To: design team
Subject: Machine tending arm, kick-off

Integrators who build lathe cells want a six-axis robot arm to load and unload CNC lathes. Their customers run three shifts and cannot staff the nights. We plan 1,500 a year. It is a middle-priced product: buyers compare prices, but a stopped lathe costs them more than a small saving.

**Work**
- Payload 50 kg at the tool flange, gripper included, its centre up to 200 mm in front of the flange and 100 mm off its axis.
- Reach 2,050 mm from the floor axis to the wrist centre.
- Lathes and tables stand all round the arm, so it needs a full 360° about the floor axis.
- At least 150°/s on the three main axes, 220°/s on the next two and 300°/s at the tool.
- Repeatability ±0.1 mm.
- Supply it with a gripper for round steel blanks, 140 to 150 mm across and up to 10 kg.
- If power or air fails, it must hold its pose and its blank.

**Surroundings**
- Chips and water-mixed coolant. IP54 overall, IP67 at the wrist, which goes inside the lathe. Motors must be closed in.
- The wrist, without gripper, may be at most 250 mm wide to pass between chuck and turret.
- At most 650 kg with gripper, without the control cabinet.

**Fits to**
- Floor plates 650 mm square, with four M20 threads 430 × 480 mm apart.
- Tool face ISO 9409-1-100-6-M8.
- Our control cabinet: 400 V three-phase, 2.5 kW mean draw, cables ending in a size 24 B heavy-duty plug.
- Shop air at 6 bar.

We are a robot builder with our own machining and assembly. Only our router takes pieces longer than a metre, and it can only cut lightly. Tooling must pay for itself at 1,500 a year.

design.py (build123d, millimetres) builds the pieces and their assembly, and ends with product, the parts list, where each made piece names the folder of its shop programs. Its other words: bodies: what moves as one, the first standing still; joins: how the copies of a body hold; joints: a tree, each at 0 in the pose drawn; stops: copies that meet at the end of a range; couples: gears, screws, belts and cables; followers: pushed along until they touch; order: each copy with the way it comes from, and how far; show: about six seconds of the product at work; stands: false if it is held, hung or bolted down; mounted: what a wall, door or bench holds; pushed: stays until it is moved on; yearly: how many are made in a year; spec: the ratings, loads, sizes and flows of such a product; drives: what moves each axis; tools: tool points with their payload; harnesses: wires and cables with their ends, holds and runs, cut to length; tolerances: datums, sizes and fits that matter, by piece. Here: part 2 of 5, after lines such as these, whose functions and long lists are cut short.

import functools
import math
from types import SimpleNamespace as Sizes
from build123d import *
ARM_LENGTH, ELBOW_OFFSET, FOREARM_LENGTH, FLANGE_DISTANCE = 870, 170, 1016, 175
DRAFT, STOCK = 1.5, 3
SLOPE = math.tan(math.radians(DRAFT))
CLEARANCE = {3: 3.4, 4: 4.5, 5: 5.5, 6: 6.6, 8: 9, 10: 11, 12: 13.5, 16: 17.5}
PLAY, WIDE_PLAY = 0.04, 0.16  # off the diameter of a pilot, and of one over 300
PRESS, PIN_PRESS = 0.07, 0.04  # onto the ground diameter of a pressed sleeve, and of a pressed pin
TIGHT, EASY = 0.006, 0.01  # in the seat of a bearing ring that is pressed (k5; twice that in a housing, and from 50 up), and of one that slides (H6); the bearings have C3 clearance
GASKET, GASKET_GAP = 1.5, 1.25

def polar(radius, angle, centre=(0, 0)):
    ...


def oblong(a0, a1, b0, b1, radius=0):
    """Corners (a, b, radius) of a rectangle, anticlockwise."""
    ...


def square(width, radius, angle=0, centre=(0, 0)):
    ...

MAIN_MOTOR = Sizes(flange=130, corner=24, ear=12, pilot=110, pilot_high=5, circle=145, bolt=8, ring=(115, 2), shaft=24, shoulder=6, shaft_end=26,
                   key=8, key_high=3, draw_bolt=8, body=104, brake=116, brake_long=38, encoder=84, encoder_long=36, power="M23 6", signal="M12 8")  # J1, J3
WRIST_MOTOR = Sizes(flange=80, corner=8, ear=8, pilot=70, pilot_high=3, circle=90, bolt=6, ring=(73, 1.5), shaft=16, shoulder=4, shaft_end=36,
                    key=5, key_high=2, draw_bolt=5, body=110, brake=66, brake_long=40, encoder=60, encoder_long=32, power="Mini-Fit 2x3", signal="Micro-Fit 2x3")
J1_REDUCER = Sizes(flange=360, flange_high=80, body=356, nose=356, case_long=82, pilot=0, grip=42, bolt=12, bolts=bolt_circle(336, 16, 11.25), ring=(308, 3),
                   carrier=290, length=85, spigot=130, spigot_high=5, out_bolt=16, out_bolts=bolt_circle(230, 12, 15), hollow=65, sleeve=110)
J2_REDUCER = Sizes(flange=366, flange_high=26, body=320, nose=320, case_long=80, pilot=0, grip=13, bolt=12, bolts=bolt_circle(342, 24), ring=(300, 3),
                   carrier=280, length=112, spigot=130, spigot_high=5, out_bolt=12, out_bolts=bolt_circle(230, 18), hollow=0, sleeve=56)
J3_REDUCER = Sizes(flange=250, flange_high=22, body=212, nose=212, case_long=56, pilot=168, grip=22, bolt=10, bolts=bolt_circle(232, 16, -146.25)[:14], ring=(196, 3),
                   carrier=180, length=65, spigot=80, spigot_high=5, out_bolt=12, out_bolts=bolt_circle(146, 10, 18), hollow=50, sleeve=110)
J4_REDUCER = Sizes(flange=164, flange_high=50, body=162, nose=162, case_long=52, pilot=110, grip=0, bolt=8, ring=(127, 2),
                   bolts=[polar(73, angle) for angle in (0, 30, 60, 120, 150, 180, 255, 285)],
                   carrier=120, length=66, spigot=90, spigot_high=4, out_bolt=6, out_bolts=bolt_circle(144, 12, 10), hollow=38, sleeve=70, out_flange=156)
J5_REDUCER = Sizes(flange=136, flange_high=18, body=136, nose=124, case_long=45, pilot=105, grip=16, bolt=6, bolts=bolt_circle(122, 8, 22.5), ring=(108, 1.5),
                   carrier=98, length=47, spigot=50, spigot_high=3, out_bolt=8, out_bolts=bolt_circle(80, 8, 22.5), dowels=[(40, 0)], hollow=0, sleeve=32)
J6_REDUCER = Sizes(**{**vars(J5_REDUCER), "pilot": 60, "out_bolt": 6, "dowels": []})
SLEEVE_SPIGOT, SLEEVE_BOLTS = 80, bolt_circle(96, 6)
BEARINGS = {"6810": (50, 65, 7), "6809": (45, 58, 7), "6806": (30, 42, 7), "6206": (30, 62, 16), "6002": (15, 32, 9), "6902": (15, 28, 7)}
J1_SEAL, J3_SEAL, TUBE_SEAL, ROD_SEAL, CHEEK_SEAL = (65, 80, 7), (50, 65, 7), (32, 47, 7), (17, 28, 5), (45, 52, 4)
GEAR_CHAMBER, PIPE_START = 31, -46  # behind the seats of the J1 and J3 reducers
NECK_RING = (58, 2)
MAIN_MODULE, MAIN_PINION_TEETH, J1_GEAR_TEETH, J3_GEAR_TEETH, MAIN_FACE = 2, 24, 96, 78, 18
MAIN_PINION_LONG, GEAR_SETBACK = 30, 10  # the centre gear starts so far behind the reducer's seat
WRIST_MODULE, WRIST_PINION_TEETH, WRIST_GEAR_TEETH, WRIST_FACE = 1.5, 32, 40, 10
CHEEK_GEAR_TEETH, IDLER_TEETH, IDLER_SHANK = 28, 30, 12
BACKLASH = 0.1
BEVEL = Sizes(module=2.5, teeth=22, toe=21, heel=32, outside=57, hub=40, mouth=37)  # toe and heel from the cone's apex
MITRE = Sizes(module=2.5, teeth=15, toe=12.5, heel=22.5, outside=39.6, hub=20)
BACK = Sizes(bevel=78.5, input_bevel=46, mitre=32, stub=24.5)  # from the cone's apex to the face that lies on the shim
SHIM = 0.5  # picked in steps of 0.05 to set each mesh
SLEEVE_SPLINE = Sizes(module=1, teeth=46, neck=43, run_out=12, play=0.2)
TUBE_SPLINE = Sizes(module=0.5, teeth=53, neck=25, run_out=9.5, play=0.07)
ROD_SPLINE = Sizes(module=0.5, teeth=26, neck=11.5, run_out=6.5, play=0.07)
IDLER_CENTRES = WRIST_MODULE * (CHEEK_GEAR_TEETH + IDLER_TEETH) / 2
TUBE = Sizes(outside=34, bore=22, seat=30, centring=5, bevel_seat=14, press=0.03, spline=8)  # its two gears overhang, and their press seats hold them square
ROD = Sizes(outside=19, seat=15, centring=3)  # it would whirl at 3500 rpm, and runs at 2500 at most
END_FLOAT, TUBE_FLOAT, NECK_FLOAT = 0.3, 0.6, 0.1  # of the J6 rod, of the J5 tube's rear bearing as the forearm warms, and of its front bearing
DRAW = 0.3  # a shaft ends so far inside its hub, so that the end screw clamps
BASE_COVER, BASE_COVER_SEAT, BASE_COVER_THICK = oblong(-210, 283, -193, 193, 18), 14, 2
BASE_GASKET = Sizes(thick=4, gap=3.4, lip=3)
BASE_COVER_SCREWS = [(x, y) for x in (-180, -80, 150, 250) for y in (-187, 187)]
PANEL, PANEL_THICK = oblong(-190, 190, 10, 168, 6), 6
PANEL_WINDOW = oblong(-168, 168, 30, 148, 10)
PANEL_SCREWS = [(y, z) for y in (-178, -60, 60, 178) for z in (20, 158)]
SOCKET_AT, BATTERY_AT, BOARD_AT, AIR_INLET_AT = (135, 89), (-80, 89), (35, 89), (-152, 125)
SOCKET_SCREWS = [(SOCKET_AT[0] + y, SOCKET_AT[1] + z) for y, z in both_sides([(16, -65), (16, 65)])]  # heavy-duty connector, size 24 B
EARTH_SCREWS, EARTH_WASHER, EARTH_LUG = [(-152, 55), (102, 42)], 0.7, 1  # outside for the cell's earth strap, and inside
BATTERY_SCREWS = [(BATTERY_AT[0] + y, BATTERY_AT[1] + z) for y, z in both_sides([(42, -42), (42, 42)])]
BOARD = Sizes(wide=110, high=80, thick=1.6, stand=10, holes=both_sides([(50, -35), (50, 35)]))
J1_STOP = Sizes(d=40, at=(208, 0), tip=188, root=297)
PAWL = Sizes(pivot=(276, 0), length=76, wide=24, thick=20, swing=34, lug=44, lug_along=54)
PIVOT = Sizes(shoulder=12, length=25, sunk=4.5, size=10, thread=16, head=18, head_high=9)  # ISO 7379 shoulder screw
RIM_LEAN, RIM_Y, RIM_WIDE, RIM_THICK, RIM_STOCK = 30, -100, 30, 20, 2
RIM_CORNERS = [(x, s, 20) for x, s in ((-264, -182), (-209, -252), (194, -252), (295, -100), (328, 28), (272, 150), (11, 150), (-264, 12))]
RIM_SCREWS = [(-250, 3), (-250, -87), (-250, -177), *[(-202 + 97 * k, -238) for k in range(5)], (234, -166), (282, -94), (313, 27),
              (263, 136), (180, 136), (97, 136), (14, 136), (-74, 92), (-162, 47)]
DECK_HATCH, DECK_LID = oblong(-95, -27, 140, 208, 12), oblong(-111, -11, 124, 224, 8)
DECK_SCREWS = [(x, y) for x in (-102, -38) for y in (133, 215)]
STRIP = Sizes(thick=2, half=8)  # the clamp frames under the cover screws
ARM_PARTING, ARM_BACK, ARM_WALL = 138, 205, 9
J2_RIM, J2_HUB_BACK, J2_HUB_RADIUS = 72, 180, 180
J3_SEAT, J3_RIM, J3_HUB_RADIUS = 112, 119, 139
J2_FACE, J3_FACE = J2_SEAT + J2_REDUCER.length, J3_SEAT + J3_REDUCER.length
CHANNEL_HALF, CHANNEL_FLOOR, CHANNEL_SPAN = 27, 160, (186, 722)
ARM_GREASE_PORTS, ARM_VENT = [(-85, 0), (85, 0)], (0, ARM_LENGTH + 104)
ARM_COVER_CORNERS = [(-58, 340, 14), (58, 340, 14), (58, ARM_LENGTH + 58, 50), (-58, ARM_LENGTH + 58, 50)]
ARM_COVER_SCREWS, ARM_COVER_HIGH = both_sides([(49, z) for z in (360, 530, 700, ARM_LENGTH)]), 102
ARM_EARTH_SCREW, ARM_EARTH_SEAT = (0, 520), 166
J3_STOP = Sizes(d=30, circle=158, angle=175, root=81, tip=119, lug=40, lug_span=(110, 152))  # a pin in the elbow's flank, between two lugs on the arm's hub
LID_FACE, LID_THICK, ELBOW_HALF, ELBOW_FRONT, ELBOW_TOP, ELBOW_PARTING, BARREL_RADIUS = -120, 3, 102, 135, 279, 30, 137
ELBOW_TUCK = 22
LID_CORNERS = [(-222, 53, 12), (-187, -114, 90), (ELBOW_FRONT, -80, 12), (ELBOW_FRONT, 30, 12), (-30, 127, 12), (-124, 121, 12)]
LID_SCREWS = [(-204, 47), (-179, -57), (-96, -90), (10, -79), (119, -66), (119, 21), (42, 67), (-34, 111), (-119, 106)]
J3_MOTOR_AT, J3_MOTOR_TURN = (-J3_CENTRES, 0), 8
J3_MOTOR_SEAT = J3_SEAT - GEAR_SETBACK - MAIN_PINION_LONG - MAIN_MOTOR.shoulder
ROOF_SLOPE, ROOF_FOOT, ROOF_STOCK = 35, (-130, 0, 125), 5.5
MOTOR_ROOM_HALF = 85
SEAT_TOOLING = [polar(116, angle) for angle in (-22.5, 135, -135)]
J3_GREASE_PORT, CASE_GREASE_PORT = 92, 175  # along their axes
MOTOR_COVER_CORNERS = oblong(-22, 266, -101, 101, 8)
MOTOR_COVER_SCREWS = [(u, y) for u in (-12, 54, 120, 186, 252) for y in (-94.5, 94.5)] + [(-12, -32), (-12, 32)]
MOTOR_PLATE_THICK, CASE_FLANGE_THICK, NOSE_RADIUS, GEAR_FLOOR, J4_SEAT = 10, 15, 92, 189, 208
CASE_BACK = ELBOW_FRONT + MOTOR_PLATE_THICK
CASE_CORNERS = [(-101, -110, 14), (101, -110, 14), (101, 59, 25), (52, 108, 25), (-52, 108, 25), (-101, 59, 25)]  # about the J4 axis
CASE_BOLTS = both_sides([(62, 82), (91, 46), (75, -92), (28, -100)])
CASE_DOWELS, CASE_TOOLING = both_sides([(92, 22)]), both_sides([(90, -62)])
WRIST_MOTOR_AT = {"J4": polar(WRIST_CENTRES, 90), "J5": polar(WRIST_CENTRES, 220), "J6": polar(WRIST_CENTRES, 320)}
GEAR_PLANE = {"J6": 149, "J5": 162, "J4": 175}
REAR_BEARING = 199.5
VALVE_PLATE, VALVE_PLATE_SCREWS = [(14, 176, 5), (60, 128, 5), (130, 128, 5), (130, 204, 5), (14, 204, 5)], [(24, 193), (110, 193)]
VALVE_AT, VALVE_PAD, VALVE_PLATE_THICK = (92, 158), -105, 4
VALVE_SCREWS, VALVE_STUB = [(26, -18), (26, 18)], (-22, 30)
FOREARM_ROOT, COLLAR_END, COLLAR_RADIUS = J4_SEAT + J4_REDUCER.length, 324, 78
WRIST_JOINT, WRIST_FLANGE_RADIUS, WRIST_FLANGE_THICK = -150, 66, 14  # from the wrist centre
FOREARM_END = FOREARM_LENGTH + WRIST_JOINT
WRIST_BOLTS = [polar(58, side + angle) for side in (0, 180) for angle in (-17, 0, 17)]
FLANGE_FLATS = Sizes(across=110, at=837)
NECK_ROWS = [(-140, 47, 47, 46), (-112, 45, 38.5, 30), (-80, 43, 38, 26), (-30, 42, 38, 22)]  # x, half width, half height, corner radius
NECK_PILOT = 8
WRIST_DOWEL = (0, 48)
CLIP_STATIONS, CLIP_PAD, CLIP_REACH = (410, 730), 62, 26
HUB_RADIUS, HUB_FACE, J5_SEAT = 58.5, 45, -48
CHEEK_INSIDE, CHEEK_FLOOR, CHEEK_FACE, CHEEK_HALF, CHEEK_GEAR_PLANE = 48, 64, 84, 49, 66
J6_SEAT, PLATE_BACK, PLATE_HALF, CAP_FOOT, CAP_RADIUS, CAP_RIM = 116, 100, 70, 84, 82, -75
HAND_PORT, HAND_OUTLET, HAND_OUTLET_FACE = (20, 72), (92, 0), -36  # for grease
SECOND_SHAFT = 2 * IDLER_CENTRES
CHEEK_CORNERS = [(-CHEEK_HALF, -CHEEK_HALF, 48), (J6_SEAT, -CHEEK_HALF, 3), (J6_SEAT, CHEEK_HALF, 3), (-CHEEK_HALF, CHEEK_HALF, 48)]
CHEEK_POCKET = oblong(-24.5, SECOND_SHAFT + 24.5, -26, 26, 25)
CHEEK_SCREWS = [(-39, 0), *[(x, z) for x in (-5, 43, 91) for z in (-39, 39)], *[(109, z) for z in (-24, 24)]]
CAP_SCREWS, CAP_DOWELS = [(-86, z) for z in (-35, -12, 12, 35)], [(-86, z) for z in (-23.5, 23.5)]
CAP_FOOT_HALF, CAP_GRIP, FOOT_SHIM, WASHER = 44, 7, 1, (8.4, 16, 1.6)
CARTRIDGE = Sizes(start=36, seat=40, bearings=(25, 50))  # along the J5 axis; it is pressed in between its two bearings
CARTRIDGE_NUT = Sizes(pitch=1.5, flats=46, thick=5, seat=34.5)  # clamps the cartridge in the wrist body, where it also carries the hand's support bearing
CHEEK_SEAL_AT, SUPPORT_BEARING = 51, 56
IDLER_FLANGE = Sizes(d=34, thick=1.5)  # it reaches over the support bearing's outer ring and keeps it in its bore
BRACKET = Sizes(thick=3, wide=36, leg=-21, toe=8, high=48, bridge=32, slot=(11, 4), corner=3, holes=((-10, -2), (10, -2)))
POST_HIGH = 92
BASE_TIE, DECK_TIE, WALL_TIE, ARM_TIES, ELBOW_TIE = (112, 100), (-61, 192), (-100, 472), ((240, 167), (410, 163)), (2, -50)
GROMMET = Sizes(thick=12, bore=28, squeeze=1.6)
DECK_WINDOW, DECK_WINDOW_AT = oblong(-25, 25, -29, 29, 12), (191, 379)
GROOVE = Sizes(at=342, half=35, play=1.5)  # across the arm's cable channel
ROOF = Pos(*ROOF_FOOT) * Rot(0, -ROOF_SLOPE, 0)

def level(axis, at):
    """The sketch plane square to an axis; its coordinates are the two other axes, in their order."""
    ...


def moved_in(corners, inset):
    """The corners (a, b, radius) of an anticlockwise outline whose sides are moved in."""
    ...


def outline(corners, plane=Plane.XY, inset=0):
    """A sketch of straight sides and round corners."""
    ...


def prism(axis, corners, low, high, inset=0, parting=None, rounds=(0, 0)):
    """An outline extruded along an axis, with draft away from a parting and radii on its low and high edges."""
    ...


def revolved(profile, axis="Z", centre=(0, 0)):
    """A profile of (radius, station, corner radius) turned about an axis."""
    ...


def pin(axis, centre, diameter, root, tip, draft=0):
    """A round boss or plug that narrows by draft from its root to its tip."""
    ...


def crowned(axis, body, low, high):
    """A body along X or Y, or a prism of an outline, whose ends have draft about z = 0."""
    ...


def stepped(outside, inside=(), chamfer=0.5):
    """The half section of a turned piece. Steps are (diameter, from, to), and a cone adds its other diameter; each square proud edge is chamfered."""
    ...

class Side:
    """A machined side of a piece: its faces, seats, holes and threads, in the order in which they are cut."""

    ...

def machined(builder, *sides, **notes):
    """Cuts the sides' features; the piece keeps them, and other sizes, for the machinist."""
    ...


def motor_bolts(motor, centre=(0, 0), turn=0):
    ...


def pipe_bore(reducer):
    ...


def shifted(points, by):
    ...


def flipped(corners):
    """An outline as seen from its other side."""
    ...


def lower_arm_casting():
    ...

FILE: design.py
def make_lower_arm():
    outside, rooms = lower_arm_casting()
    elbow = (0, ARM_LENGTH)
    with BuildPart() as arm:
        add(outside)
        add(rooms, mode=Mode.SUBTRACT)
        ports = Side("grease ports", "+Y")
        ports.port(ARM_GREASE_PORTS, J2_HUB_BACK, 34)
        ports.port([ARM_VENT], ARM_BACK + 4, 37)
        reliefs = Side("port mouths", "-Y")
        reliefs.relief(ARM_GREASE_PORTS, J2_FACE - STOCK, 9, 24)
        near = Side("reducer seats", "-Y")
        near.face(oblong(-45, 45, -J2_HUB_RADIUS - 21, 2 - J2_HUB_RADIUS, 11), ARM_PARTING + 1, stock=ARM_PARTING - J2_RIM + 4)  # where the gate was
        for axis, centre, reducer, rim, seat, radius in (("J2", (0, 0), J2_REDUCER, J2_RIM, J2_FACE, J2_HUB_RADIUS), ("J3", elbow, J3_REDUCER, J3_RIM, J3_FACE, J3_HUB_RADIUS)):
            near.bore(2 * radius + 4, rim - STOCK, rim, [centre], cored=2 * radius - 34)
            near.bore(reducer.carrier + 6, seat - STOCK, seat, [centre])
            near.bore(reducer.spigot, seat, seat + 6, [centre], fit=True)
            near.notch(axis, radius - 1, rim, centre)
            near.drill(shifted(reducer.out_bolts, centre), CLEARANCE[12], seat, seat + 17)
        far = Side("cover land and bolt seats", "+Y")
        far.bore(20, J2_HUB_BACK + 3, J2_FACE + 15, J2_REDUCER.out_bolts, cored=CLEARANCE[12])
        far.face(oblong(-63, 63, 330, ARM_LENGTH + 69, 26), ARM_BACK, stock=5)
        far.bore(pipe_bore(J3_REDUCER), ARM_BACK, J3_FACE + 5, [elbow])
        far.bore(20, ARM_BACK + 4, J3_FACE + 15, shifted(J3_REDUCER.out_bolts, elbow), cored=CLEARANCE[12])
        far.tap(ARM_COVER_SCREWS, 5, ARM_BACK, 10)
        far.bore(20, ARM_EARTH_SEAT + 2, ARM_EARTH_SEAT, [ARM_EARTH_SCREW])
        far.tap([ARM_EARTH_SCREW], 6, ARM_EARTH_SEAT, 9)
        for z, seat in ARM_TIES:
            far.face(oblong(-19, 19, z - 25, z + 25, 11), seat, stock=2)
            far.tap([(y, z + x) for x, y in BRACKET.holes], 5, seat, 10)
        return machined(arm, ports, reliefs, near, far)


def roof_point(u, above=0):
    """x and z of a point over the elbow's sloping cover face."""
    point = (ROOF * Pos(u, 0, above)).position
    return point.X, point.Z


def motor_box(front, tuck):
    """The outline behind the lid, with its front moved forward and its rear tucked in."""
    return [(x + front * (x == ELBOW_FRONT) + tuck * (x < -150), z, max(r, 20)) for x, z, r in LID_CORNERS]


def elbow_housing_casting():
    parting, front, half = ELBOW_PARTING, ELBOW_FRONT, MOTOR_ROOM_HALF
    swell = (parting - LID_FACE) * SLOPE
    with BuildPart() as outside:
        sections = ((LID_FACE - STOCK, 0), (parting, 0), (J3_SEAT - 6, ELBOW_TUCK))
        loft([outline(motor_box(2, tuck), level("Y", y), abs(y - parting) * SLOPE - swell) for y, tuck in sections], ruled=True)
        fillet(outside.faces().sort_by(Axis.Y)[-1].edges(), 18)
        wedge = [(-120, 50, 10), (front + 6, 5, 10), (front + 6, ELBOW_TOP + 4, 10), (*roof_point(266, ROOF_STOCK), 10), (*roof_point(-34, ROOF_STOCK), 4)]
        add(prism("Y", wedge, -ELBOW_HALF, ELBOW_HALF, parting=parting, rounds=(3, 3)))
        add(revolved([(0, 4), (BARREL_RADIUS - 3, 4, 22), (BARREL_RADIUS, parting), (BARREL_RADIUS - 1.5, J3_SEAT + STOCK), (0, J3_SEAT + STOCK)], "Y"))
        add(prism("Y", VALVE_PLATE, VALVE_PAD - 2, -ELBOW_HALF + 2, parting=-ELBOW_HALF + 2))
        add(pin("Y", (0, 0), 160, J3_SEAT + 4, J3_SEAT - 28, 2), mode=Mode.SUBTRACT)
    with BuildPart() as room:
        loft([outline(motor_box(-8, tuck), level("Y", y), 9) for y, tuck in ((LID_FACE - 40, 0), (parting, 0), (J3_MOTOR_SEAT + 3, ELBOW_TUCK / 3))], ruled=True)
        add([pin("Y", screw, 22, LID_FACE - 41, LID_FACE + 22) for screw in LID_SCREWS], mode=Mode.SUBTRACT)
        add(prism("Y", square(MAIN_MOTOR.flange, MAIN_MOTOR.corner, J3_MOTOR_TURN, J3_MOTOR_AT), J3_MOTOR_SEAT - STOCK, 80), mode=Mode.SUBTRACT)
        add(prism("Y", shifted(oblong(-20, 20, -12, 12, 6), ELBOW_TIE), J3_MOTOR_SEAT - 10 - STOCK, 80), mode=Mode.SUBTRACT)
        add(prism("Y", [(roof_point(6)[0] + 26, 91, 6), (front - 18, 91, 3), (front - 18, 268, 3), (roof_point(250)[0], 268), roof_point(250, 40), roof_point(6, 40)], -half, half))
        add(prism("Y", oblong(-60, 28, 60, 100, 4), -half, J3_MOTOR_SEAT + 3))
        throat = [(-half, 91, 6), (half, 91, 6), (half, 180, 6), (44, 180, 4), (44, 268, 6), (-44, 268, 6), (-44, 180, 4), (-half, 180, 6)]
        add(prism("X", throat, front - 30, front + 45))
    return outside.part, [room.part]


def make_elbow_housing():
    outside, rooms = elbow_housing_casting()
    axis = (0, ELBOW_OFFSET)
    with BuildPart() as housing:
        add(outside)
        add(rooms, mode=Mode.SUBTRACT)
        port = Side("grease port", "-Z")
        port.port([(0, J3_GREASE_PORT)], -BARREL_RADIUS + 1, 58)
        tooling = Side("tooling holes", "+Y")
        tooling.tooling(SEAT_TOOLING, J3_SEAT + STOCK, J3_MOTOR_SEAT, sunk=9)
        near = Side("lid rim and J3 motor seat", "-Y")
        near.face(oblong(-240, 155, -130, 145, 41), LID_FACE)
        near.face(oblong(0, 145, 116, 218, 26), VALVE_PAD, stock=2)
        near.face(square(MAIN_MOTOR.flange + 4, 26, J3_MOTOR_TURN, J3_MOTOR_AT), J3_MOTOR_SEAT)
        near.face(shifted(oblong(-38, 38, -15, 39, 26), ELBOW_TIE), J3_MOTOR_SEAT - 10)
        near.bore(58, J3_MOTOR_SEAT, J3_SEAT - 7, [J3_MOTOR_AT])
        near.bore(MAIN_MOTOR.pilot, J3_MOTOR_SEAT, J3_MOTOR_SEAT + 6, [J3_MOTOR_AT], cored=58, fit=True)
        near.tap(motor_bolts(MAIN_MOTOR, J3_MOTOR_AT, J3_MOTOR_TURN), 8, J3_MOTOR_SEAT, 18)
        near.tap(shifted([(x, -y) for x, y in BRACKET.holes], ELBOW_TIE), 5, J3_MOTOR_SEAT - 10, 11)
        near.tap(LID_SCREWS, 6, LID_FACE, 16)
        near.tap(VALVE_PLATE_SCREWS, 6, VALVE_PAD, 15)
        near.drill(shifted(VALVE_SCREWS, VALVE_AT), 5, VALVE_PAD, VALVE_PAD + 4)
        near.bore(24, VALVE_PAD, -MOTOR_ROOM_HALF + 1, shifted([VALVE_STUB], VALVE_AT))
        far = Side("J3 seat", "+Y")
        far.bore(2 * BARREL_RADIUS + 6, J3_SEAT + STOCK, J3_SEAT, cored=158)
        far.bore(J3_REDUCER.pilot, J3_SEAT, J3_SEAT - 27, cored=158, fit=True)
        far.bore(J3_REDUCER.pilot - 2, J3_SEAT - 27, J3_SEAT - GEAR_CHAMBER)
        far.bore(J3_SEAL[0] + 5, J3_SEAT - GEAR_CHAMBER, J3_MOTOR_SEAT + 2)
        far.bore(J3_SEAL[1], J3_SEAT - GEAR_CHAMBER, J3_SEAT - GEAR_CHAMBER - J3_SEAL[2], cored=J3_SEAL[0] + 5, fit=True)
        far.tap(J3_REDUCER.bolts, 10, J3_SEAT, 21)
        far.bore(J3_STOP.d, J3_SEAT - 6, J3_STOP.root, [polar(J3_STOP.circle, J3_STOP.angle)], fit=True)
        far.notch("J3", BARREL_RADIUS - 1, J3_SEAT)
        front = Side("gear case face", "+X")
        front.face(oblong(-140, 125, -105, 300, 41), ELBOW_FRONT, stock=6.5)
        front.tap(shifted(CASE_BOLTS, axis), 8, ELBOW_FRONT, 22)
        front.port([(J3_GREASE_PORT, 0)], ELBOW_FRONT, 54)
        front.drill(shifted(CASE_DOWELS, axis), 6, ELBOW_FRONT, ELBOW_FRONT - 10, ream=True)
        roof = Side("motor cover face", "+Z", ROOF)
        roof.face(oblong(-45, 290, -140, 125, 41), 0, stock=ROOF_STOCK)
        roof.tap(MOTOR_COVER_SCREWS, 5, 0, 11)
        return machined(housing, port, tooling, near, far, front, roof)


def gear_case_casting():
    back, shoulder = CASE_BACK - STOCK, CASE_BACK + CASE_FLANGE_THICK + 1.5
    with BuildPart() as case:
        add(prism("X", CASE_CORNERS, back, shoulder, parting=back, rounds=(0, 2)))
        add(revolved([(0, shoulder - 2), (NOSE_RADIUS + 4, shoulder - 2), (NOSE_RADIUS, shoulder + 2, 5), (NOSE_RADIUS - 1.5, J4_SEAT + STOCK, 9), (0, J4_SEAT + STOCK)], "X"))
        add(revolved([(0, back - 1), (84, back - 1), (82.5, GEAR_FLOOR - STOCK, 1), (0, GEAR_FLOOR - STOCK)], "X"), mode=Mode.SUBTRACT)
    return case.part, []


def make_gear_case():
    _, outside, width = BEARINGS["6810"]
    with BuildPart() as case:
        add(gear_case_casting()[0])
        port, outlet = Side("grease port", "+Z"), Side("grease outlet", "-Z")
        port.port([(CASE_GREASE_PORT, 0)], NOSE_RADIUS, 16)
        outlet.port([(CASE_GREASE_PORT, 0)], -NOSE_RADIUS, 16)
        tooling = Side("tooling holes", "-X")
        tooling.tooling(CASE_TOOLING, CASE_BACK - STOCK, CASE_BACK + CASE_FLANGE_THICK + 2, sunk=9)
        back = Side("gear chamber", "-X")
        back.face(oblong(-118, 118, -126, 124, 41), CASE_BACK)
        back.bore(163, GEAR_FLOOR - STOCK, GEAR_FLOOR)
        back.bore(outside - 5, GEAR_FLOOR, J4_SEAT - 3)
        back.bore(outside - 2 * TIGHT, GEAR_FLOOR, GEAR_FLOOR + 1 + width, cored=outside - 5, fit=True)
        back.drill(CASE_BOLTS, CLEARANCE[8], CASE_BACK, CASE_BACK + CASE_FLANGE_THICK + 2)
        back.drill(CASE_DOWELS, 6, CASE_BACK, CASE_BACK + 10, ream=True)
        front = Side("J4 seat", "+X")
        front.bore(2 * NOSE_RADIUS, J4_SEAT + STOCK, J4_SEAT)
        front.bore(J4_REDUCER.pilot, J4_SEAT, J4_SEAT - 4, fit=True)
        front.notch("J4", NOSE_RADIUS - 3, J4_SEAT)
        front.drill(J4_REDUCER.bolts, CLEARANCE[8], J4_SEAT, GEAR_FLOOR - 1)
        front.bore(15, CASE_BACK + CASE_FLANGE_THICK + 3, CASE_BACK + CASE_FLANGE_THICK, CASE_BOLTS, cored=CLEARANCE[8])
        return machined(case, port, outlet, tooling, back, front)


def forearm_casting():
    root, end, flange = FOREARM_ROOT, FOREARM_END, WRIST_FLANGE_RADIUS
    with BuildPart() as outside:
        tube = revolved([(0, root), (62, root), (62, COLLAR_END + 10), (61, 420, 400), (56, 740, 300), (54, end - 45, 30), (flange, end - 22, 5), (flange, end + 5), (0, end + 5)], "X")
        add(crowned("X", tube, root - 9, end + 4))
        with BuildPart(mode=Mode.SUBTRACT):  # four flats on the diagonals, behind the flange
            add(prism("X", square(3 * flange, 0), end - 50, end))
            add([prism("X", square(FLANGE_FLATS.across, 0, 45), end - 50, end), crowned("X", square(4 * flange, 0), FLANGE_FLATS.at, end + 20)], mode=Mode.SUBTRACT)
        add(crowned("X", pin("X", (0, 0), 2 * COLLAR_RADIUS, root - 5, COLLAR_END + 5), root - 4, COLLAR_END + 4))
        add([pin("Z", (x, -CLIP_REACH), 20, 30, CLIP_PAD + 2, 8) for x in CLIP_STATIONS])
    room = revolved([(0, root - 70), (41, root - 70), (41, root + 12, 8), (53, root + 40, 20), (53, 420, 300), (48, 740, 200), (45, end - 50, 20), (26, end - 24, 6),
                     (26, end + 60), (0, end + 60)], "X")
    return outside.part, [room]


def make_forearm():
    outside, rooms = forearm_casting()
    with BuildPart() as forearm:
        add(outside)
        add(rooms, mode=Mode.SUBTRACT)
        root = Side("root flange", "-X")
        root.bore(2 * COLLAR_RADIUS + 6, FOREARM_ROOT - 4, FOREARM_ROOT, cored=78)
        root.bore(J4_REDUCER.spigot, FOREARM_ROOT, FOREARM_ROOT + 5, cored=80, fit=True)
        root.drill(J4_REDUCER.out_bolts, CLEARANCE[6], FOREARM_ROOT, COLLAR_END + 5)
        root.notch("J4", COLLAR_RADIUS, FOREARM_ROOT)
        root.backface(126, 2 * COLLAR_RADIUS + 2, COLLAR_END, 8)
        tip = Side("wrist flange", "+X")
        tip.bore(2 * WRIST_FLANGE_RADIUS + 1, FOREARM_END + 4, FOREARM_END, cored=50)
        tip.bore(BEARINGS["6206"][1], FOREARM_END, FOREARM_END - NECK_PILOT, cored=50, fit=True)
        tip.tap(WRIST_BOLTS, 8, FOREARM_END, 18)
        tip.drill([WRIST_DOWEL], 6, FOREARM_END, FOREARM_END - 10, ream=True)
        pads = Side("clip pads", "+Z")
        for x in CLIP_STATIONS:
            pads.face(square(30, 11, centre=(x, -CLIP_REACH)), CLIP_PAD, stock=2)
        pads.tap([(x, -CLIP_REACH) for x in CLIP_STATIONS], 6, CLIP_PAD, 12)
        return machined(forearm, root, tip, pads)


def wrist_body_casting():
    joint = WRIST_JOINT
    with BuildPart() as outside:
        loft([outline([(1.5 - wide, -high, r), (wide - 1.5, -high, r), (wide, 0), (wide - 1.5, high, r), (1.5 - wide, high, r), (-wide, 0)], level("X", x)) for x, wide, high, r in NECK_ROWS])
        add(crowned("X", pin("X", (0, 0), 2 * WRIST_FLANGE_RADIUS, joint - 5, joint + WRIST_FLANGE_THICK + 5), joint - 4, joint + WRIST_FLANGE_THICK + 4))
        add(crowned("Y", pin("Y", (0, 0), J5_REDUCER.flange, J5_SEAT - 5, J5_SEAT + 20), J5_SEAT - 4, J5_SEAT + 19))
        add(crowned("Y", revolved([(0, J5_SEAT + 5), (HUB_RADIUS, J5_SEAT + 5), (HUB_RADIUS, HUB_FACE - 0.5, 14), (0, HUB_FACE - 0.5)], "Y"), J5_SEAT, HUB_FACE - 1))
        add(crowned("Y", pin("Y", (0, 0), 52, HUB_FACE - 5, HUB_FACE + 4), 0, HUB_FACE + STOCK))
    with BuildPart() as room:
        add(revolved([(0, J5_SEAT - 60), (49, J5_SEAT - 60), (48, CARTRIDGE.start, 12), (0, CARTRIDGE.start)], "Y"))
        add(pin("X", (0, 0), 53, joint - 50, -30))
        add(pin("Y", (0, 0), CARTRIDGE_NUT.flats, CARTRIDGE.start + 1, CARTRIDGE_NUT.seat - STOCK, 10), mode=Mode.SUBTRACT)
    return outside.part, [room.part]


def make_wrist_body():
    outside, rooms = wrist_body_casting()
    with BuildPart() as body:
        add(outside)
        add(rooms, mode=Mode.SUBTRACT)
        port, outlet = Side("grease port", "+X"), Side("grease outlet", "-Z")
        port.port([(0, 0)], HUB_RADIUS, 16)
        outlet.port([(0, 0)], -HUB_RADIUS, 16)
        near = Side("J5 seat", "-Y")
        near.bore(J5_REDUCER.flange + 6, J5_SEAT - 4, J5_SEAT, cored=92)
        near.bore(J5_REDUCER.pilot, J5_SEAT, 27, cored=94, fit=True)
        near.bore(CARTRIDGE_NUT.flats + 4, CARTRIDGE_NUT.seat - STOCK, CARTRIDGE_NUT.seat)
        near.bore(CARTRIDGE.seat, CARTRIDGE_NUT.seat, HUB_FACE + 4, fit=True)
        near.tap(J5_REDUCER.bolts, 6, J5_SEAT, 11)
        near.notch("J5", J5_REDUCER.flange / 2, J5_SEAT)
        far = Side("cartridge seat", "+Y")
        far.face(square(62, 26), HUB_FACE)
        neck = Side("neck", "-X")
        shoulder = -BACK.bevel - SHIM
        neck.bore(2 * WRIST_FLANGE_RADIUS + 6, WRIST_JOINT - 4, WRIST_JOINT, cored=51)
        neck.bore(BEARINGS["6206"][1], WRIST_JOINT, shoulder, cored=51, fit=True)
        neck.bore(BEVEL.outside + 1, shoulder, -40, cored=51)  # the bevel gear passes, so that the wrist comes off by its six bolts
        neck.drill(WRIST_BOLTS, CLEARANCE[8], WRIST_JOINT, WRIST_JOINT + WRIST_FLANGE_THICK + 4)
        neck.drill([WRIST_DOWEL], 6, WRIST_JOINT, WRIST_JOINT + 9, ream=True)
        neck.backface(100, 2 * WRIST_FLANGE_RADIUS + 2, WRIST_JOINT + WRIST_FLANGE_THICK, 8)
        return machined(body, port, outlet, near, far, neck)


def tilting_housing_casting():
    front, back, foot, half = J6_SEAT + 4, CHEEK_FACE + 4, CAP_FOOT + FOOT_SHIM, CAP_FOOT_HALF
    with BuildPart() as housing:
        edge = [(-96, -half - 4, 10), (-40, -PLATE_HALF, 40), (40, -PLATE_HALF, 40), (back - 3, -51, 6)]
        add(crowned("X", [(-98, 0), *edge, (back - 1, 0), *flipped(edge)], PLATE_BACK - 1, front))
        add(crowned("Y", [(-CHEEK_HALF, -CHEEK_HALF, 48.9), (110, -CHEEK_HALF), (110, CHEEK_HALF), (-CHEEK_HALF, CHEEK_HALF, 48.9)], CHEEK_INSIDE, back))
        add(crowned("Y", [(SECOND_SHAFT - 26, -26, 25.9), (110, -26), (110, 26), (SECOND_SHAFT - 26, 26, 25.9)], -27, 60))
        add(crowned("Y", [(foot - 3.5, 0), (foot - 2, -half, 3), (110, -half), (110, half), (foot - 2, half, 3)], -96, -72))
        add(pin("Z", HAND_OUTLET, 20, -20, HAND_OUTLET_FACE, 3))
    return housing.part, []


def make_tilting_housing():
    second = (SECOND_SHAFT, 0)
    with BuildPart() as housing:
        add(tilting_housing_casting()[0])
        port, outlet = Side("grease port", "-Z"), Side("grease outlet", "-Z")
        port.port([HAND_PORT], -CHEEK_HALF, 26)
        outlet.port([HAND_OUTLET], HAND_OUTLET_FACE, 20)
        front = Side("J6 seat", "+X")
        front.face(oblong(-112, 102, -84, 84, 41), J6_SEAT, stock=4)
        front.bore(42, J6_SEAT, SECOND_SHAFT)
        front.bore(J6_REDUCER.pilot, J6_SEAT, J6_SEAT - 4, cored=42, fit=True)
        front.notch("J6", PLATE_HALF, J6_SEAT)
        front.tap(J6_REDUCER.bolts, 6, J6_SEAT, 10.5)
        front.drill(CAP_SCREWS, CLEARANCE[8], J6_SEAT, CAP_FOOT - 4)
        front.drill(CAP_DOWELS, 6, J6_SEAT, CAP_FOOT - 4, ream=True)
        cheek = Side("gear pocket", "+Y")
        cheek.face(oblong(-64, 136, -74, 74, 41), CHEEK_FACE, stock=4)
        cheek.pocket(CHEEK_POCKET, CHEEK_FACE, CHEEK_FLOOR)
        cheek.bore(CHEEK_SEAL[0] + 2, CHEEK_FLOOR, CHEEK_INSIDE - 1)
        cheek.bore(BEARINGS["6809"][1] - 2 * TIGHT, CHEEK_FACE, SUPPORT_BEARING, cored=CHEEK_SEAL[0] + 2, fit=True)
        cheek.bore(CHEEK_SEAL[1], SUPPORT_BEARING, CHEEK_SEAL_AT, cored=CHEEK_SEAL[0] + 2, fit=True)
        cheek.bore(46, CHEEK_FLOOR, HUB_FACE, [second])
        cheek.bore(CARTRIDGE.seat, HUB_FACE, 4, [second], fit=True)
        cheek.drill([(IDLER_CENTRES, 0)], IDLER_SHANK, CHEEK_FLOOR, CHEEK_INSIDE - 3, ream=True)
        cheek.tap(CHEEK_SCREWS, 4, CHEEK_FACE, 10)
        foot = Side("cap seat", "-X")
        foot.face(oblong(-112, -56, -CAP_FOOT_HALF - 19, CAP_FOOT_HALF + 19, 26), CAP_FOOT + FOOT_SHIM, stock=3.5)
        return machined(housing, port, outlet, front, cheek, foot)


def wrist_cap_casting():
    seat = J5_SEAT - J5_REDUCER.length
    with BuildPart() as cap:
        add(revolved([(0, seat - 18), (40, seat - 17, 150), (CAP_RADIUS - 1, seat - 11, 12), (CAP_RADIUS, CAP_RIM), (0, CAP_RIM)], "Y"))
        add(prism("Y", oblong(50, CAP_FOOT + STOCK, -CAP_FOOT_HALF, CAP_FOOT_HALF, 5), seat - 2, CAP_RIM, parting=CAP_RIM, rounds=(2, 0)))
        add(revolved([(0, seat + 2), (48, seat + 2), (50, seat - 1), (68, seat - 1, 3), (71, CAP_RIM + 1), (0, CAP_RIM + 1)], "Y"), mode=Mode.SUBTRACT)
    return cap.part, []


def make_wrist_cap():
    """With 20 kN a bolt, it would slip on the carrier at 960 N m and lift off its foot at 1170; J5 gives 612 at most."""
    seat = J5_SEAT - J5_REDUCER.length
    with BuildPart() as cap:
        add(wrist_cap_casting()[0])
        outer = [Side(f"bolt seats {k + 1}", "-Y") for k in range(2)]
        for k, side in enumerate(outer):
            side.bore(WASHER[1] + 1, seat - 18, seat - CAP_GRIP, J5_REDUCER.out_bolts[k::2], cored=CLEARANCE[8])
        inner = Side("carrier seat", "+Y")
        inner.bore(106, seat + 2, seat)
        inner.bore(J5_REDUCER.spigot, seat, seat - 4, fit=True)
        inner.notch("J5", CAP_RADIUS, CAP_RIM)
        inner.drill(J5_REDUCER.out_bolts, CLEARANCE[8], seat, seat - 19)
        inner.drill(J5_REDUCER.dowels, 8, seat, seat - 11, ream=True)
        foot = Side("foot", "+X")
        foot.face(oblong(-113, -59, -CAP_FOOT_HALF - 19, CAP_FOOT_HALF + 19, 26), CAP_FOOT)
        foot.tap(CAP_SCREWS, 8, CAP_FOOT, 20, drilled=31)
        foot.drill(CAP_DOWELS, 6, CAP_FOOT, CAP_FOOT - 11, ream=True)
        return machined(cap, *outer, inner, foot)


# ================================================================ sheet pieces
def plate(corners, thickness, holes=(), windows=()):
    """A flat blank with holes of (points, diameter) and windows given by their corners."""
    with BuildPart() as blank:
        with BuildSketch():
            add(outline(corners))
            for window in windows:
                add(outline(window), mode=Mode.SUBTRACT)
            for points, diameter in holes:
                with Locations(*points):
                    Circle(diameter / 2, mode=Mode.SUBTRACT)
        extrude(amount=thickness)
        return machined(blank, corners=corners, thickness=thickness, holes=holes, windows=windows)


def make_connector_panel():
    windows = [shifted(oblong(-17.5, 17.5, -54, 54, 2), SOCKET_AT), square(78, 20, centre=BATTERY_AT)]
    blank = plate(PANEL, PANEL_THICK, [(PANEL_SCREWS, CLEARANCE[6]), ([AIR_INLET_AT], 14.2)], windows)
    with BuildPart() as panel:
        add(blank)
        threads = Side("threads", "+Z")
        threads.tap(SOCKET_SCREWS + BATTERY_SCREWS, 4, PANEL_THICK, PANEL_THICK + 2)
        threads.tap(shifted(BOARD.holes, BOARD_AT), 3, PANEL_THICK, PANEL_THICK + 2)
        threads.tap(EARTH_SCREWS, 6, PANEL_THICK, PANEL_THICK + 3)
        return machined(panel, threads, blank=blank)


def make_base_cover():
    return plate(BASE_COVER, BASE_COVER_THICK, [(BASE_COVER_SCREWS, CLEARANCE[5])])


def make_base_gasket():
    """Lies on the base cover; its rim stands out and presses on the cast wall."""
    return plate(moved_in(BASE_COVER, -BASE_GASKET.lip), BASE_GASKET.thick, [(BASE_COVER_SCREWS, 6)], [moved_in(BASE_COVER, 16)])


def make_panel_gasket():
    return plate(PANEL, GASKET, [(PANEL_SCREWS, 7)], [PANEL_WINDOW])


def make_shoulder_gasket():
    return plate(RIM_CORNERS, GASKET, [(RIM_SCREWS, 7)], [moved_in(RIM_CORNERS, RIM_WIDE - 2)])


def make_deck_lid():
    return plate(DECK_LID, LID_THICK, [(DECK_SCREWS, CLEARANCE[5])])


def make_deck_gasket():
    return plate(DECK_LID, GASKET, [(DECK_SCREWS, 6)], [DECK_HATCH])


def make_arm_gasket():
    (_, foot, _), (half, *_), *head = ARM_COVER_CORNERS
    inner, top = GROOVE.half + 2, ARM_LENGTH + 35
    return plate(flipped([(-half, foot, 14), (-inner, foot, 2), (-inner, top, 12), (inner, top, 12), (inner, foot, 2), (half, foot, 14), *head]), GASKET, [(flipped(ARM_COVER_SCREWS), 6)])


def harness_grommet(opening):
    """Soft rubber that shuts an opening round the harness. The knife slit by which it goes over the cables is left off"""
    return plate(moved_in(opening, -GROMMET.squeeze), GROMMET.thick, [([(0, 0)], GROMMET.bore)])


def make_deck_grommet():
    return harness_grommet(DECK_WINDOW)


def make_arm_grommet():
    half = (ARM_BACK + GASKET_GAP - CHANNEL_FLOOR) / 2
    floor = GROOVE.half - 2 * half * SLOPE
    return harness_grommet([(-floor, -half, 1), (floor, -half, 1), (GROOVE.half, half, 1), (-GROOVE.half, half, 1)])


def make_elbow_lid():
    return plate(LID_CORNERS, LID_THICK, [(LID_SCREWS, CLEARANCE[6])])


def clamp_frame(corners, screws, size, inset):
    """Spreads the screws' force along a cover's gasket."""
    return plate(moved_in(corners, inset - STRIP.half), STRIP.thick, [(screws, CLEARANCE[size])], [moved_in(corners, inset + STRIP.half)])


def make_shoulder_frame():
    return clamp_frame(RIM_CORNERS, RIM_SCREWS, 6, 13.5)

def make_elbow_frame():
    return clamp_frame(LID_CORNERS, LID_SCREWS, 6, 15)


def make_deck_frame():
    return clamp_frame(DECK_LID, DECK_SCREWS, 5, 9)


def make_stop_pawl():
    half = PAWL.wide / 2
    blank = plate(oblong(-half, PAWL.length + half, -half, half, half - 0.1), PAWL.thick)
    with BuildPart() as pawl:
        add(blank)
        eye = Side("pivot hole", "+Z")
        eye.drill([(0, 0)], PIVOT.shoulder + 0.2, PAWL.thick, -1)
        return machined(pawl, eye, blank=blank)


def make_foot_shim():
    """Picked in steps of 0.02, so that the cheek's bearing lies in line with the J5 reducer."""
    return plate(oblong(-96, CAP_RIM, -CAP_FOOT_HALF + 1, CAP_FOOT_HALF - 1, 2), FOOT_SHIM, [(CAP_SCREWS, CLEARANCE[8]), (CAP_DOWELS, CLEARANCE[6])])


def make_elbow_gasket():
    return plate(motor_box(0, 0), GASKET, [(LID_SCREWS, 7)], [moved_in(LID_CORNERS, 26)])


def make_motor_cover_gasket():
    return plate(MOTOR_COVER_CORNERS, GASKET, [(MOTOR_COVER_SCREWS, 6)], [oblong(4, 252, -MOTOR_ROOM_HALF, MOTOR_ROOM_HALF, 4)])


def make_wrist_lid():
    return plate(CHEEK_CORNERS, LID_THICK, [(CHEEK_SCREWS, CLEARANCE[4])])


def make_wrist_gasket():
    return plate(CHEEK_CORNERS, GASKET, [(CHEEK_SCREWS, 5)], [CHEEK_POCKET])


def make_valve_plate():
    blank = plate(VALVE_PLATE, VALVE_PLATE_THICK, [(VALVE_PLATE_SCREWS, CLEARANCE[6]), (shifted([VALVE_STUB], VALVE_AT), 23)])
    with BuildPart() as carrier:
        add(blank)
        threads = Side("threads", "+Z")
        threads.tap(shifted(VALVE_SCREWS, VALVE_AT), 4, VALVE_PLATE_THICK, VALVE_PLATE_THICK + 2)
        return machined(carrier, threads, blank=blank)


def make_motor_plate():
    centres, thick = list(WRIST_MOTOR_AT.values()), MOTOR_PLATE_THICK
    blank = plate(CASE_CORNERS, thick, [(CASE_BOLTS, CLEARANCE[8]), (centres, WRIST_MOTOR.pilot - 4)])
    with BuildPart() as carrier:
        add(blank)
        front = Side("motor pilots", "+Z")
        front.bore(WRIST_MOTOR.pilot, thick, -0.5, centres, cored=WRIST_MOTOR.pilot - 4, fit=True)
        front.bore(11, thick, thick - 4)
        holes = Side("threads and dowel holes", "+Z")
        holes.tap([bolt for centre in centres for bolt in motor_bolts(WRIST_MOTOR, centre)], 6, thick, thick + 3)
        holes.drill(CASE_DOWELS, 6, thick, -2, ream=True)
        return machined(carrier, front, holes, blank=blank)


def angle_bracket(high, slots):
    """A foot with two screw holes and an upright leg, whose slots (x, z, angle) leave a bridge for a cable tie."""
    t, leg, half = BRACKET.thick, BRACKET.leg, BRACKET.wide / 2
    with BuildPart() as bracket:
        add(prism("X", [(leg, 0, 2 * t), (BRACKET.toe, 0), (BRACKET.toe, t), (leg + t, t, t), (leg + t, high), (leg, high)], -half, half))
        fillet(bracket.edges().filter_by(Axis.Z).group_by(Axis.Y)[-1] + bracket.edges().filter_by(Axis.Y).group_by(Axis.Z)[-1], BRACKET.corner)
        with BuildSketch():
            with Locations(*BRACKET.holes):
                Circle(CLEARANCE[5] / 2)
        extrude(amount=t, mode=Mode.SUBTRACT)
        with BuildSketch(level("Y", leg + t)):
            for x, z, angle in slots:
                with Locations((x, z)):
                    SlotOverall(*BRACKET.slot, rotation=angle)
        extrude(amount=t, mode=Mode.SUBTRACT)
        return machined(bracket, high=high, slots=slots)


def make_tie_bracket():
    return angle_bracket(BRACKET.high, [(0, BRACKET.bridge - 8, 0), (0, BRACKET.bridge + 8, 0)])


def make_tie_post():
    return angle_bracket(POST_HIGH, [(-8, POST_HIGH - 12, 90), (8, POST_HIGH - 12, 90)])


def make_encoder_board():
    return plate(oblong(-BOARD.wide / 2, BOARD.wide / 2, -BOARD.high / 2, BOARD.high / 2), BOARD.thick, [(BOARD.holes, 3.2)])


# ================================================================ turned pieces and gears
def tooth_half_angle(module, teeth, radius):
    """Half the angle that a 20 degree involute tooth spans at a radius."""
    pitch, pressure = module * teeth / 2, math.radians(20)
    there = math.acos(min(pitch * math.cos(pressure) / radius, 1))
    return (math.pi * module / 2 - BACKLASH / 2) / (2 * pitch) + math.tan(pressure) - pressure - math.tan(there) + there


def toothed(module, teeth, plane):
    """The outline of a spur gear with a tooth on +x; the tips stand 0.3 beyond the blank."""
    pitch = module * teeth / 2
    root, tip = pitch - 1.25 * module, pitch + module + 0.3
    foot = max(root + 0.4 * module, pitch * math.cos(math.radians(20)))
    with BuildSketch(plane) as sketch:
        with BuildLine():
            edges, rim = [], []
            for k in range(teeth):
                for side in (-1, 1):
                    flank = [polar(r, 360 * k / teeth + side * math.degrees(tooth_half_angle(module, teeth, max(r, foot)) + 0.2 * module / root * (r == root)))
                             for r in (root, foot, (foot + tip) / 2, tip)]
                    edges += [Edge.make_line(*flank[:2]), Edge.make_three_point_arc(*flank[1:])]
                    rim += [flank[0], flank[-1]][::-side]
            add(edges + [Edge.make_line(rim[k - 1], rim[k]) for k in range(0, len(rim), 2)])
        make_face()
    return sketch.sketch


def spline_outline(spline, play=0):
    """The section of a splined shaft with a tooth on +x, or with play that of its hub; so short a flank is as good as straight."""
    pitch, lean = spline.module * spline.teeth / 2, math.tan(math.radians(20))
    flank = [(pitch + h, math.degrees((math.pi * spline.module / 4 + play / 2 - h * lean) / pitch)) for h in (play - 1.25 * spline.module, 1.2 * spline.module)]
    return [polar(r, 360 * k / spline.teeth + side * angle) for k in range(spline.teeth) for side in (-1, 1) for r, angle in flank[::-side]]


def spline_gaps(spline, start, end):
    return pin("Z", (0, 0), spline_tips(spline) + 1, start, end) - prism("Z", spline_outline(spline), start, end)


def bevel_flank(gear, height, side):
    """A point of the first gap's flank on the back cone, at a height over the pitch cone."""
    pitch, slant = gear.module * gear.teeth / 2, math.sqrt(2)
    half_tooth = math.degrees(tooth_half_angle(gear.module, gear.teeth * slant, pitch * slant + height)) * slant
    return Vector(*polar(pitch + height / slant, 180 / gear.teeth + side * (180 / gear.teeth - half_tooth)), pitch - height / slant)


def bevel_gap(gear):
    sections = []
    for size in (0.5, 1.1):
        left, right = ([bevel_flank(gear, 1.25 * gear.module * k / 4, side) * size for k in range(-4, 5)] for side in (-1, 1))
        sections.append(Wire([Edge.make_spline(left), Edge.make_line(left[-1], right[-1]), Edge.make_spline(right[::-1]), Edge.make_line(right[0], left[0])]))
    return Solid.make_loft(sections, ruled=True)


def turned(outside, inside=(), teeth=None, keyway=None, bevel=None, splines=(), hub_spline=None, end_taps=(), holes=None, chamfer=0.5):
    """A turned piece along z. teeth: (module, count, from, to); keyway: (width, reach, from, to); each spline: (sizes, from, to); a bevel's apex is the origin."""
    low, high = outside[0][1], outside[-1][2]
    profile = stepped(outside, inside, chamfer)
    with BuildPart() as piece:
        revolve(outline(profile, Plane.XZ), Axis.Z)
        if teeth:
            extrude(toothed(*teeth[:2], level("Z", low - 1)), high - low + 2, mode=Mode.INTERSECT)
        if bevel:
            with PolarLocations(0, bevel.teeth):
                add(bevel_gap(bevel), mode=Mode.SUBTRACT)
        if keyway:
            width, reach, start, end = keyway
            add(prism("Z", oblong(0, reach, -width / 2, width / 2), start, end), mode=Mode.SUBTRACT)
        for spline in splines:
            add(spline_gaps(*spline), mode=Mode.SUBTRACT)
        if hub_spline:
            add(prism("Z", spline_outline(hub_spline[0], hub_spline[0].play), *hub_spline[1:]), mode=Mode.SUBTRACT)
        rear, front = Side("rear thread", "-Z"), Side("front thread", "+Z")
        for at in end_taps:
            (rear if at == low else front).tap([(0, 0)], 5, at, 12)
        sides = [side for side in (rear, front, *(holes() if holes else ())) if side.features]
        return machined(piece, *sides, outside=outside, inside=inside, chamfer=chamfer, teeth=teeth, bevel=bevel, keyway=keyway, splines=splines, hub_spline=hub_spline)


def steps_from(start, *rows):
    """Steps that follow each other, each given as (diameter, to)."""
    return [(d, before, at) for (d, at), before in zip(rows, [start, *(at for _, at in rows)])]


def tips(module, teeth):
    return module * (teeth + 2)


def spline_tips(spline):
    return tips(spline.module, spline.teeth)


def spline_bore(spline):
    return spline.module * (spline.teeth - 2)


def make_main_pinion():
    motor = MAIN_MOTOR
    start, seat, end = motor.shoulder, motor.shaft_end + DRAW, motor.shoulder + MAIN_PINION_LONG
    face = end - MAIN_FACE - 1
    return turned([(40, start, face), (tips(MAIN_MODULE, MAIN_PINION_TEETH), face, end)], [(motor.shaft, start, seat), (33, seat, end)],
                  (MAIN_MODULE, MAIN_PINION_TEETH, face, end), (motor.key, motor.shaft / 2 + motor.key_high + 0.3, start, seat))


def centre_gear(teeth):
    start, end = -GEAR_SETBACK - MAIN_FACE, -GEAR_SETBACK

    def holes():
        back = Side("screw holes", "-Z")
        back.drill(SLEEVE_BOLTS, CLEARANCE[6], start, end + 0.5)
        seats = [Side(f"screw seats {k + 1}", "-Z") for k in range(2)]
        for k, side in enumerate(seats):
            side.bore(11, start, start + 7, SLEEVE_BOLTS[k::2], cored=CLEARANCE[6])
        return [back, *seats]

    return turned([(tips(MAIN_MODULE, teeth), start, end)], [(SLEEVE_SPIGOT, start, end)], (MAIN_MODULE, teeth, start, end), holes=holes)


def make_j1_centre_gear():
    return centre_gear(J1_GEAR_TEETH)


def make_j3_centre_gear():
    return centre_gear(J3_GEAR_TEETH)


def cable_pipe(reducer):
    start, end, d = PIPE_START, reducer.length + reducer.spigot_high, reducer.hollow
    return turned([(d - 0.1, start, end - 28), (d + PRESS, end - 28, end - 3), (d + 4, end - 3, end)], [(pipe_bore(reducer), start, end)], chamfer=0.8)


def make_j1_cable_pipe():
    return cable_pipe(J1_REDUCER)


def make_j3_cable_pipe():
    return cable_pipe(J3_REDUCER)


def wrist_pinion(axis):
    motor, hub = WRIST_MOTOR, 32
    start, seat, face = motor.shoulder, motor.shaft_end + 1, GEAR_PLANE[axis] - ELBOW_FRONT
    end = face + WRIST_FACE
    outside = [(hub, start, face), (tips(WRIST_MODULE, WRIST_PINION_TEETH), face, end)] + [(hub, end, seat)] * (end < seat)
    return turned(outside, [(motor.shaft, start, seat)] + [(23, seat, end)] * (end > seat), (WRIST_MODULE, WRIST_PINION_TEETH, face, end),
                  (motor.key, motor.shaft / 2 + motor.key_high + 0.3, start, seat))


def make_j4_pinion():
    return wrist_pinion("J4")


def make_j5_pinion():
    return wrist_pinion("J5")


def make_j6_pinion():
    return wrist_pinion("J6")


def wrist_gear(axis, hub, bores, **more):
    start, end = GEAR_PLANE[axis], GEAR_PLANE[axis] + WRIST_FACE
    return turned(steps_from(start, (tips(WRIST_MODULE, WRIST_GEAR_TEETH), end), *hub), steps_from(start, *bores), (WRIST_MODULE, WRIST_GEAR_TEETH, start, end), **more)


def bevel_blank(gear, *shank):
    """Face cone, rim and back cone, and the steps behind them."""
    pitch, rise = gear.module * gear.teeth / 2, gear.module / math.sqrt(2)
    flare, rim = 2 * (pitch + rise) / (pitch - rise), 2 * pitch - gear.outside / 2
    return [(flare * gear.toe, gear.toe, gear.outside / flare, gear.outside), (gear.outside, gear.outside / flare, rim), (gear.outside, rim, gear.heel, 2 * (2 * pitch - gear.heel)),
            *steps_from(gear.heel, *shank)]


# The gear at each end of the J5 tube holds a bearing and a seal of the J6 rod.
SMALL_SEAT, SMALL_WIDE = BEARINGS["6002"][1] + EASY, BEARINGS["6002"][2]
TUBE_HUB, ROD_HUB = TUBE.seat - TUBE.press, ROD.seat + 2 * EASY
HUB_GRIP, BEVEL_GRIP = (TUBE.spline + TUBE_SPLINE.run_out + seat for seat in (TUBE.centring, TUBE.bevel_seat))
TUBE_START, TUBE_END = REAR_BEARING - HUB_GRIP, FOREARM_LENGTH - BACK.bevel + BEVEL_GRIP
ROD_BEARINGS = (GEAR_PLANE["J5"], FOREARM_LENGTH - BACK.mitre - SHIM - SMALL_WIDE)
NECK_BEARING = FOREARM_LENGTH - BACK.bevel - SHIM - BEARINGS["6206"][2]
TUBE_SEALS = (FOREARM_ROOT + J4_REDUCER.spigot_high - 1 - TUBE_SEAL[2], NECK_BEARING - 2 - TUBE_SEAL[2])
SLEEVE_SPAN = (J4_SEAT + 16, J4_SEAT + 32)
NECK_RING_AT, INPUT_BEVEL_SEAT = FOREARM_END + 8, 25.5


def make_j4_drive_sleeve():
    start, end = SLEEVE_SPAN
    return wrist_gear("J4", [(54, GEAR_FLOOR + 1), (BEARINGS["6810"][0] + 2 * TIGHT, start - SLEEVE_SPLINE.run_out), (SLEEVE_SPLINE.neck, start), (spline_tips(SLEEVE_SPLINE), end)],
                      [(BEARINGS["6806"][1] + EASY, REAR_BEARING + BEARINGS["6806"][2] + TUBE_FLOAT), (TUBE.outside + 3, end)], splines=[(SLEEVE_SPLINE, start, end)])


def make_j5_gear():
    span = TUBE_START, TUBE_START + TUBE.spline
    bores = [(SMALL_SEAT, ROD_BEARINGS[0] + SMALL_WIDE + END_FLOAT), (ROD_SEAL[1], span[0]), (spline_bore(TUBE_SPLINE), span[1]), (TUBE_HUB, REAR_BEARING)]
    return wrist_gear("J5", [(39, REAR_BEARING - 1.5), (33.5, REAR_BEARING)], bores, hub_spline=(TUBE_SPLINE, *span), chamfer=0.3)


def make_j6_gear():
    span = GEAR_PLANE["J6"], ROD_BEARINGS[0]
    return wrist_gear("J6", [(MITRE.hub, span[1])], [(spline_bore(ROD_SPLINE), span[1])], hub_spline=(ROD_SPLINE, *span), chamfer=0.3)


def splined_shaft(spline, rear, front, body, **more):
    """A shaft with a spline over the span rear and another over front; body gives the steps between their necks but for the last one's end."""
    *middle, (last, ) = body
    rows = [(spline_tips(spline), rear[1]), (spline.neck, rear[1] + spline.run_out), *middle, (last, front[0] - spline.run_out), (spline.neck, front[0]), (spline_tips(spline), front[1])]
    return turned(steps_from(rear[0], *rows), splines=[(spline, *rear), (spline, *front)], **more)


def make_j5_drive_tube():
    start, end, seat, track = TUBE_START + DRAW, TUBE_END - DRAW, TUBE.seat + TIGHT, TUBE_SEAL[0]
    body = [(seat, REAR_BEARING + BEARINGS["6806"][2]), (track, TUBE_SEALS[0] + 12), (TUBE.outside, TUBE_SEALS[1] - 5), (track, NECK_BEARING), (seat, )]
    return splined_shaft(TUBE_SPLINE, (start, TUBE_START + TUBE.spline), (TUBE_END - TUBE.spline, end), body, inside=[(TUBE.bore, start, end)])


def make_j6_drive_rod():
    start, end, (rear, front) = GEAR_PLANE["J6"] + DRAW, FOREARM_LENGTH - MITRE.toe - DRAW, ROD_BEARINGS
    body = [(ROD.seat, rear + SMALL_WIDE), (ROD_SEAL[0], TUBE_START + 4), (ROD.outside, TUBE_END - 4), (ROD_SEAL[0], front), (ROD.seat, )]
    return splined_shaft(ROD_SPLINE, (start, rear + DRAW - ROD_SPLINE.run_out), (FOREARM_LENGTH - BACK.mitre + ROD.centring + ROD_SPLINE.run_out, end), body, end_taps=(start, end), chamfer=0.3)


def make_bevel_gear():
    """Its spline runs on over the tube's neck, so that the teeth enter before the seat grips."""
    span = BACK.bevel - BEVEL_GRIP, BACK.bevel - TUBE.bevel_seat - 1
    return coned_hub(BACK.bevel, span, (SMALL_SEAT, BACK.mitre + SHIM + SMALL_WIDE), (ROD_SEAL[1], span[0]), (spline_bore(TUBE_SPLINE), span[1]), (TUBE_HUB, BACK.bevel))


def make_input_bevel_gear():
    span = INPUT_BEVEL_SEAT, BACK.input_bevel - TUBE.centring
    return coned_hub(BACK.input_bevel, span, (33, span[0]), (spline_bore(TUBE_SPLINE), span[1]), (TUBE.seat + EASY, BACK.input_bevel))


def coned_hub(back, span, *bores):
    """A J5 bevel gear, whose front cone clears the J6 mitre."""
    throat = BEVEL.toe + (BEVEL.mouth - bores[0][0]) / 2
    return turned(bevel_blank(BEVEL, (BEVEL.hub, back)), [(BEVEL.mouth, BEVEL.toe, throat, bores[0][0]), *steps_from(throat, *bores)],
                  bevel=BEVEL, hub_spline=(TUBE_SPLINE, *span), chamfer=0.3)


def make_mitre_gear():
    span = MITRE.toe, BACK.mitre - 2 * ROD.centring
    return turned(bevel_blank(MITRE, (MITRE.hub, BACK.mitre)), steps_from(span[0], (spline_bore(ROD_SPLINE), span[1]), (ROD_HUB, BACK.mitre)),
                  bevel=MITRE, hub_spline=(ROD_SPLINE, *span), chamfer=0.3)


STUB_SHOULDER = CARTRIDGE.bearings[1] + SMALL_WIDE


def make_stub_shaft():
    """Its mitre gear is cut on it."""
    neck, end = STUB_SHOULDER - DRAW, CHEEK_GEAR_PLANE + WRIST_FACE - DRAW
    shank = [(MITRE.hub, BACK.stub), (ROD.seat + TIGHT, neck), (ROD_SPLINE.neck, neck + ROD_SPLINE.run_out), (spline_tips(ROD_SPLINE), end)]
    return turned(bevel_blank(MITRE, *shank), bevel=MITRE, splines=[(ROD_SPLINE, neck + ROD_SPLINE.run_out, end)], end_taps=(end,), chamfer=0.3)


def make_bearing_spacer():
    span = CARTRIDGE.bearings[0] + SMALL_WIDE, CARTRIDGE.bearings[1]
    return turned([(ROD.outside, *span)], [(ROD.seat + 0.1, *span)], chamfer=0.3)


def make_bearing_cartridge():
    """Its inner end is threaded for the lock nut. The land between the bearings is a little shorter than their spacer, so that the end screw does not load the balls."""
    low, high = CARTRIDGE.bearings
    return turned(steps_from(low, (CARTRIDGE.seat, CARTRIDGE.start), (CARTRIDGE.seat + PRESS, HUB_FACE), (BEARINGS["6809"][0], CHEEK_FLOOR)),
                  steps_from(low, (SMALL_SEAT, low + SMALL_WIDE), (27, high - PLAY), (SMALL_SEAT, CHEEK_FLOOR)))


def make_cheek_gear():
    start, face, end = STUB_SHOULDER, CHEEK_GEAR_PLANE, CHEEK_GEAR_PLANE + WRIST_FACE
    return turned([(MITRE.hub, start, face), (tips(WRIST_MODULE, CHEEK_GEAR_TEETH), face, end)], [(spline_bore(ROD_SPLINE), start, end)],
                  (WRIST_MODULE, CHEEK_GEAR_TEETH, face, end), hub_spline=(ROD_SPLINE, start, end), chamfer=0.3)


IDLER_BEARING = CHEEK_GEAR_PLANE + WRIST_FACE - BEARINGS["6902"][2]


def make_idler_gear():
    start, end = CHEEK_GEAR_PLANE, CHEEK_GEAR_PLANE + WRIST_FACE
    return turned([(tips(WRIST_MODULE, IDLER_TEETH), start, end)], [(24, start, IDLER_BEARING), (BEARINGS["6902"][1] - 2 * TIGHT, IDLER_BEARING, end)], (WRIST_MODULE, IDLER_TEETH, start, end))


def make_idler_pin():
    end = CHEEK_GEAR_PLANE + WRIST_FACE - DRAW
    return turned(steps_from(CHEEK_INSIDE + 1, (IDLER_SHANK + PIN_PRESS, CHEEK_FLOOR), (IDLER_FLANGE.d, CHEEK_FLOOR + IDLER_FLANGE.thick), (19, IDLER_BEARING),
                             (BEARINGS["6902"][0], end)), end_taps=(end,))


def make_neck_sleeve():
    """Centres the wrist on the forearm, backs the tube's bearing, and shuts the wrist's bath with a shaft seal and an O-ring."""
    start, outside, cord, seal = FOREARM_END - NECK_PILOT + NECK_FLOAT, BEARINGS["6206"][1], NECK_RING[1], TUBE_SEALS[1]
    return turned(steps_from(start, (outside - PLAY, NECK_RING_AT - 0.7 * cord), (outside - 1.6 * cord, NECK_RING_AT + 0.7 * cord), (outside - PLAY, NECK_BEARING)),
                  steps_from(start, (54, seal - 4), (42, seal), (TUBE_SEAL[1], NECK_BEARING - 1.5), (54, NECK_BEARING)), chamfer=0.3)


def stop_pin(stop):
    """It bends in a crash, before the castings break, and is then renewed."""
    return turned([(stop.d + PIN_PRESS, 0, abs(stop.tip - stop.root))], chamfer=1)


def make_j1_stop_pin():
    return stop_pin(J1_STOP)


def make_j3_stop_pin():
    return stop_pin(J3_STOP)
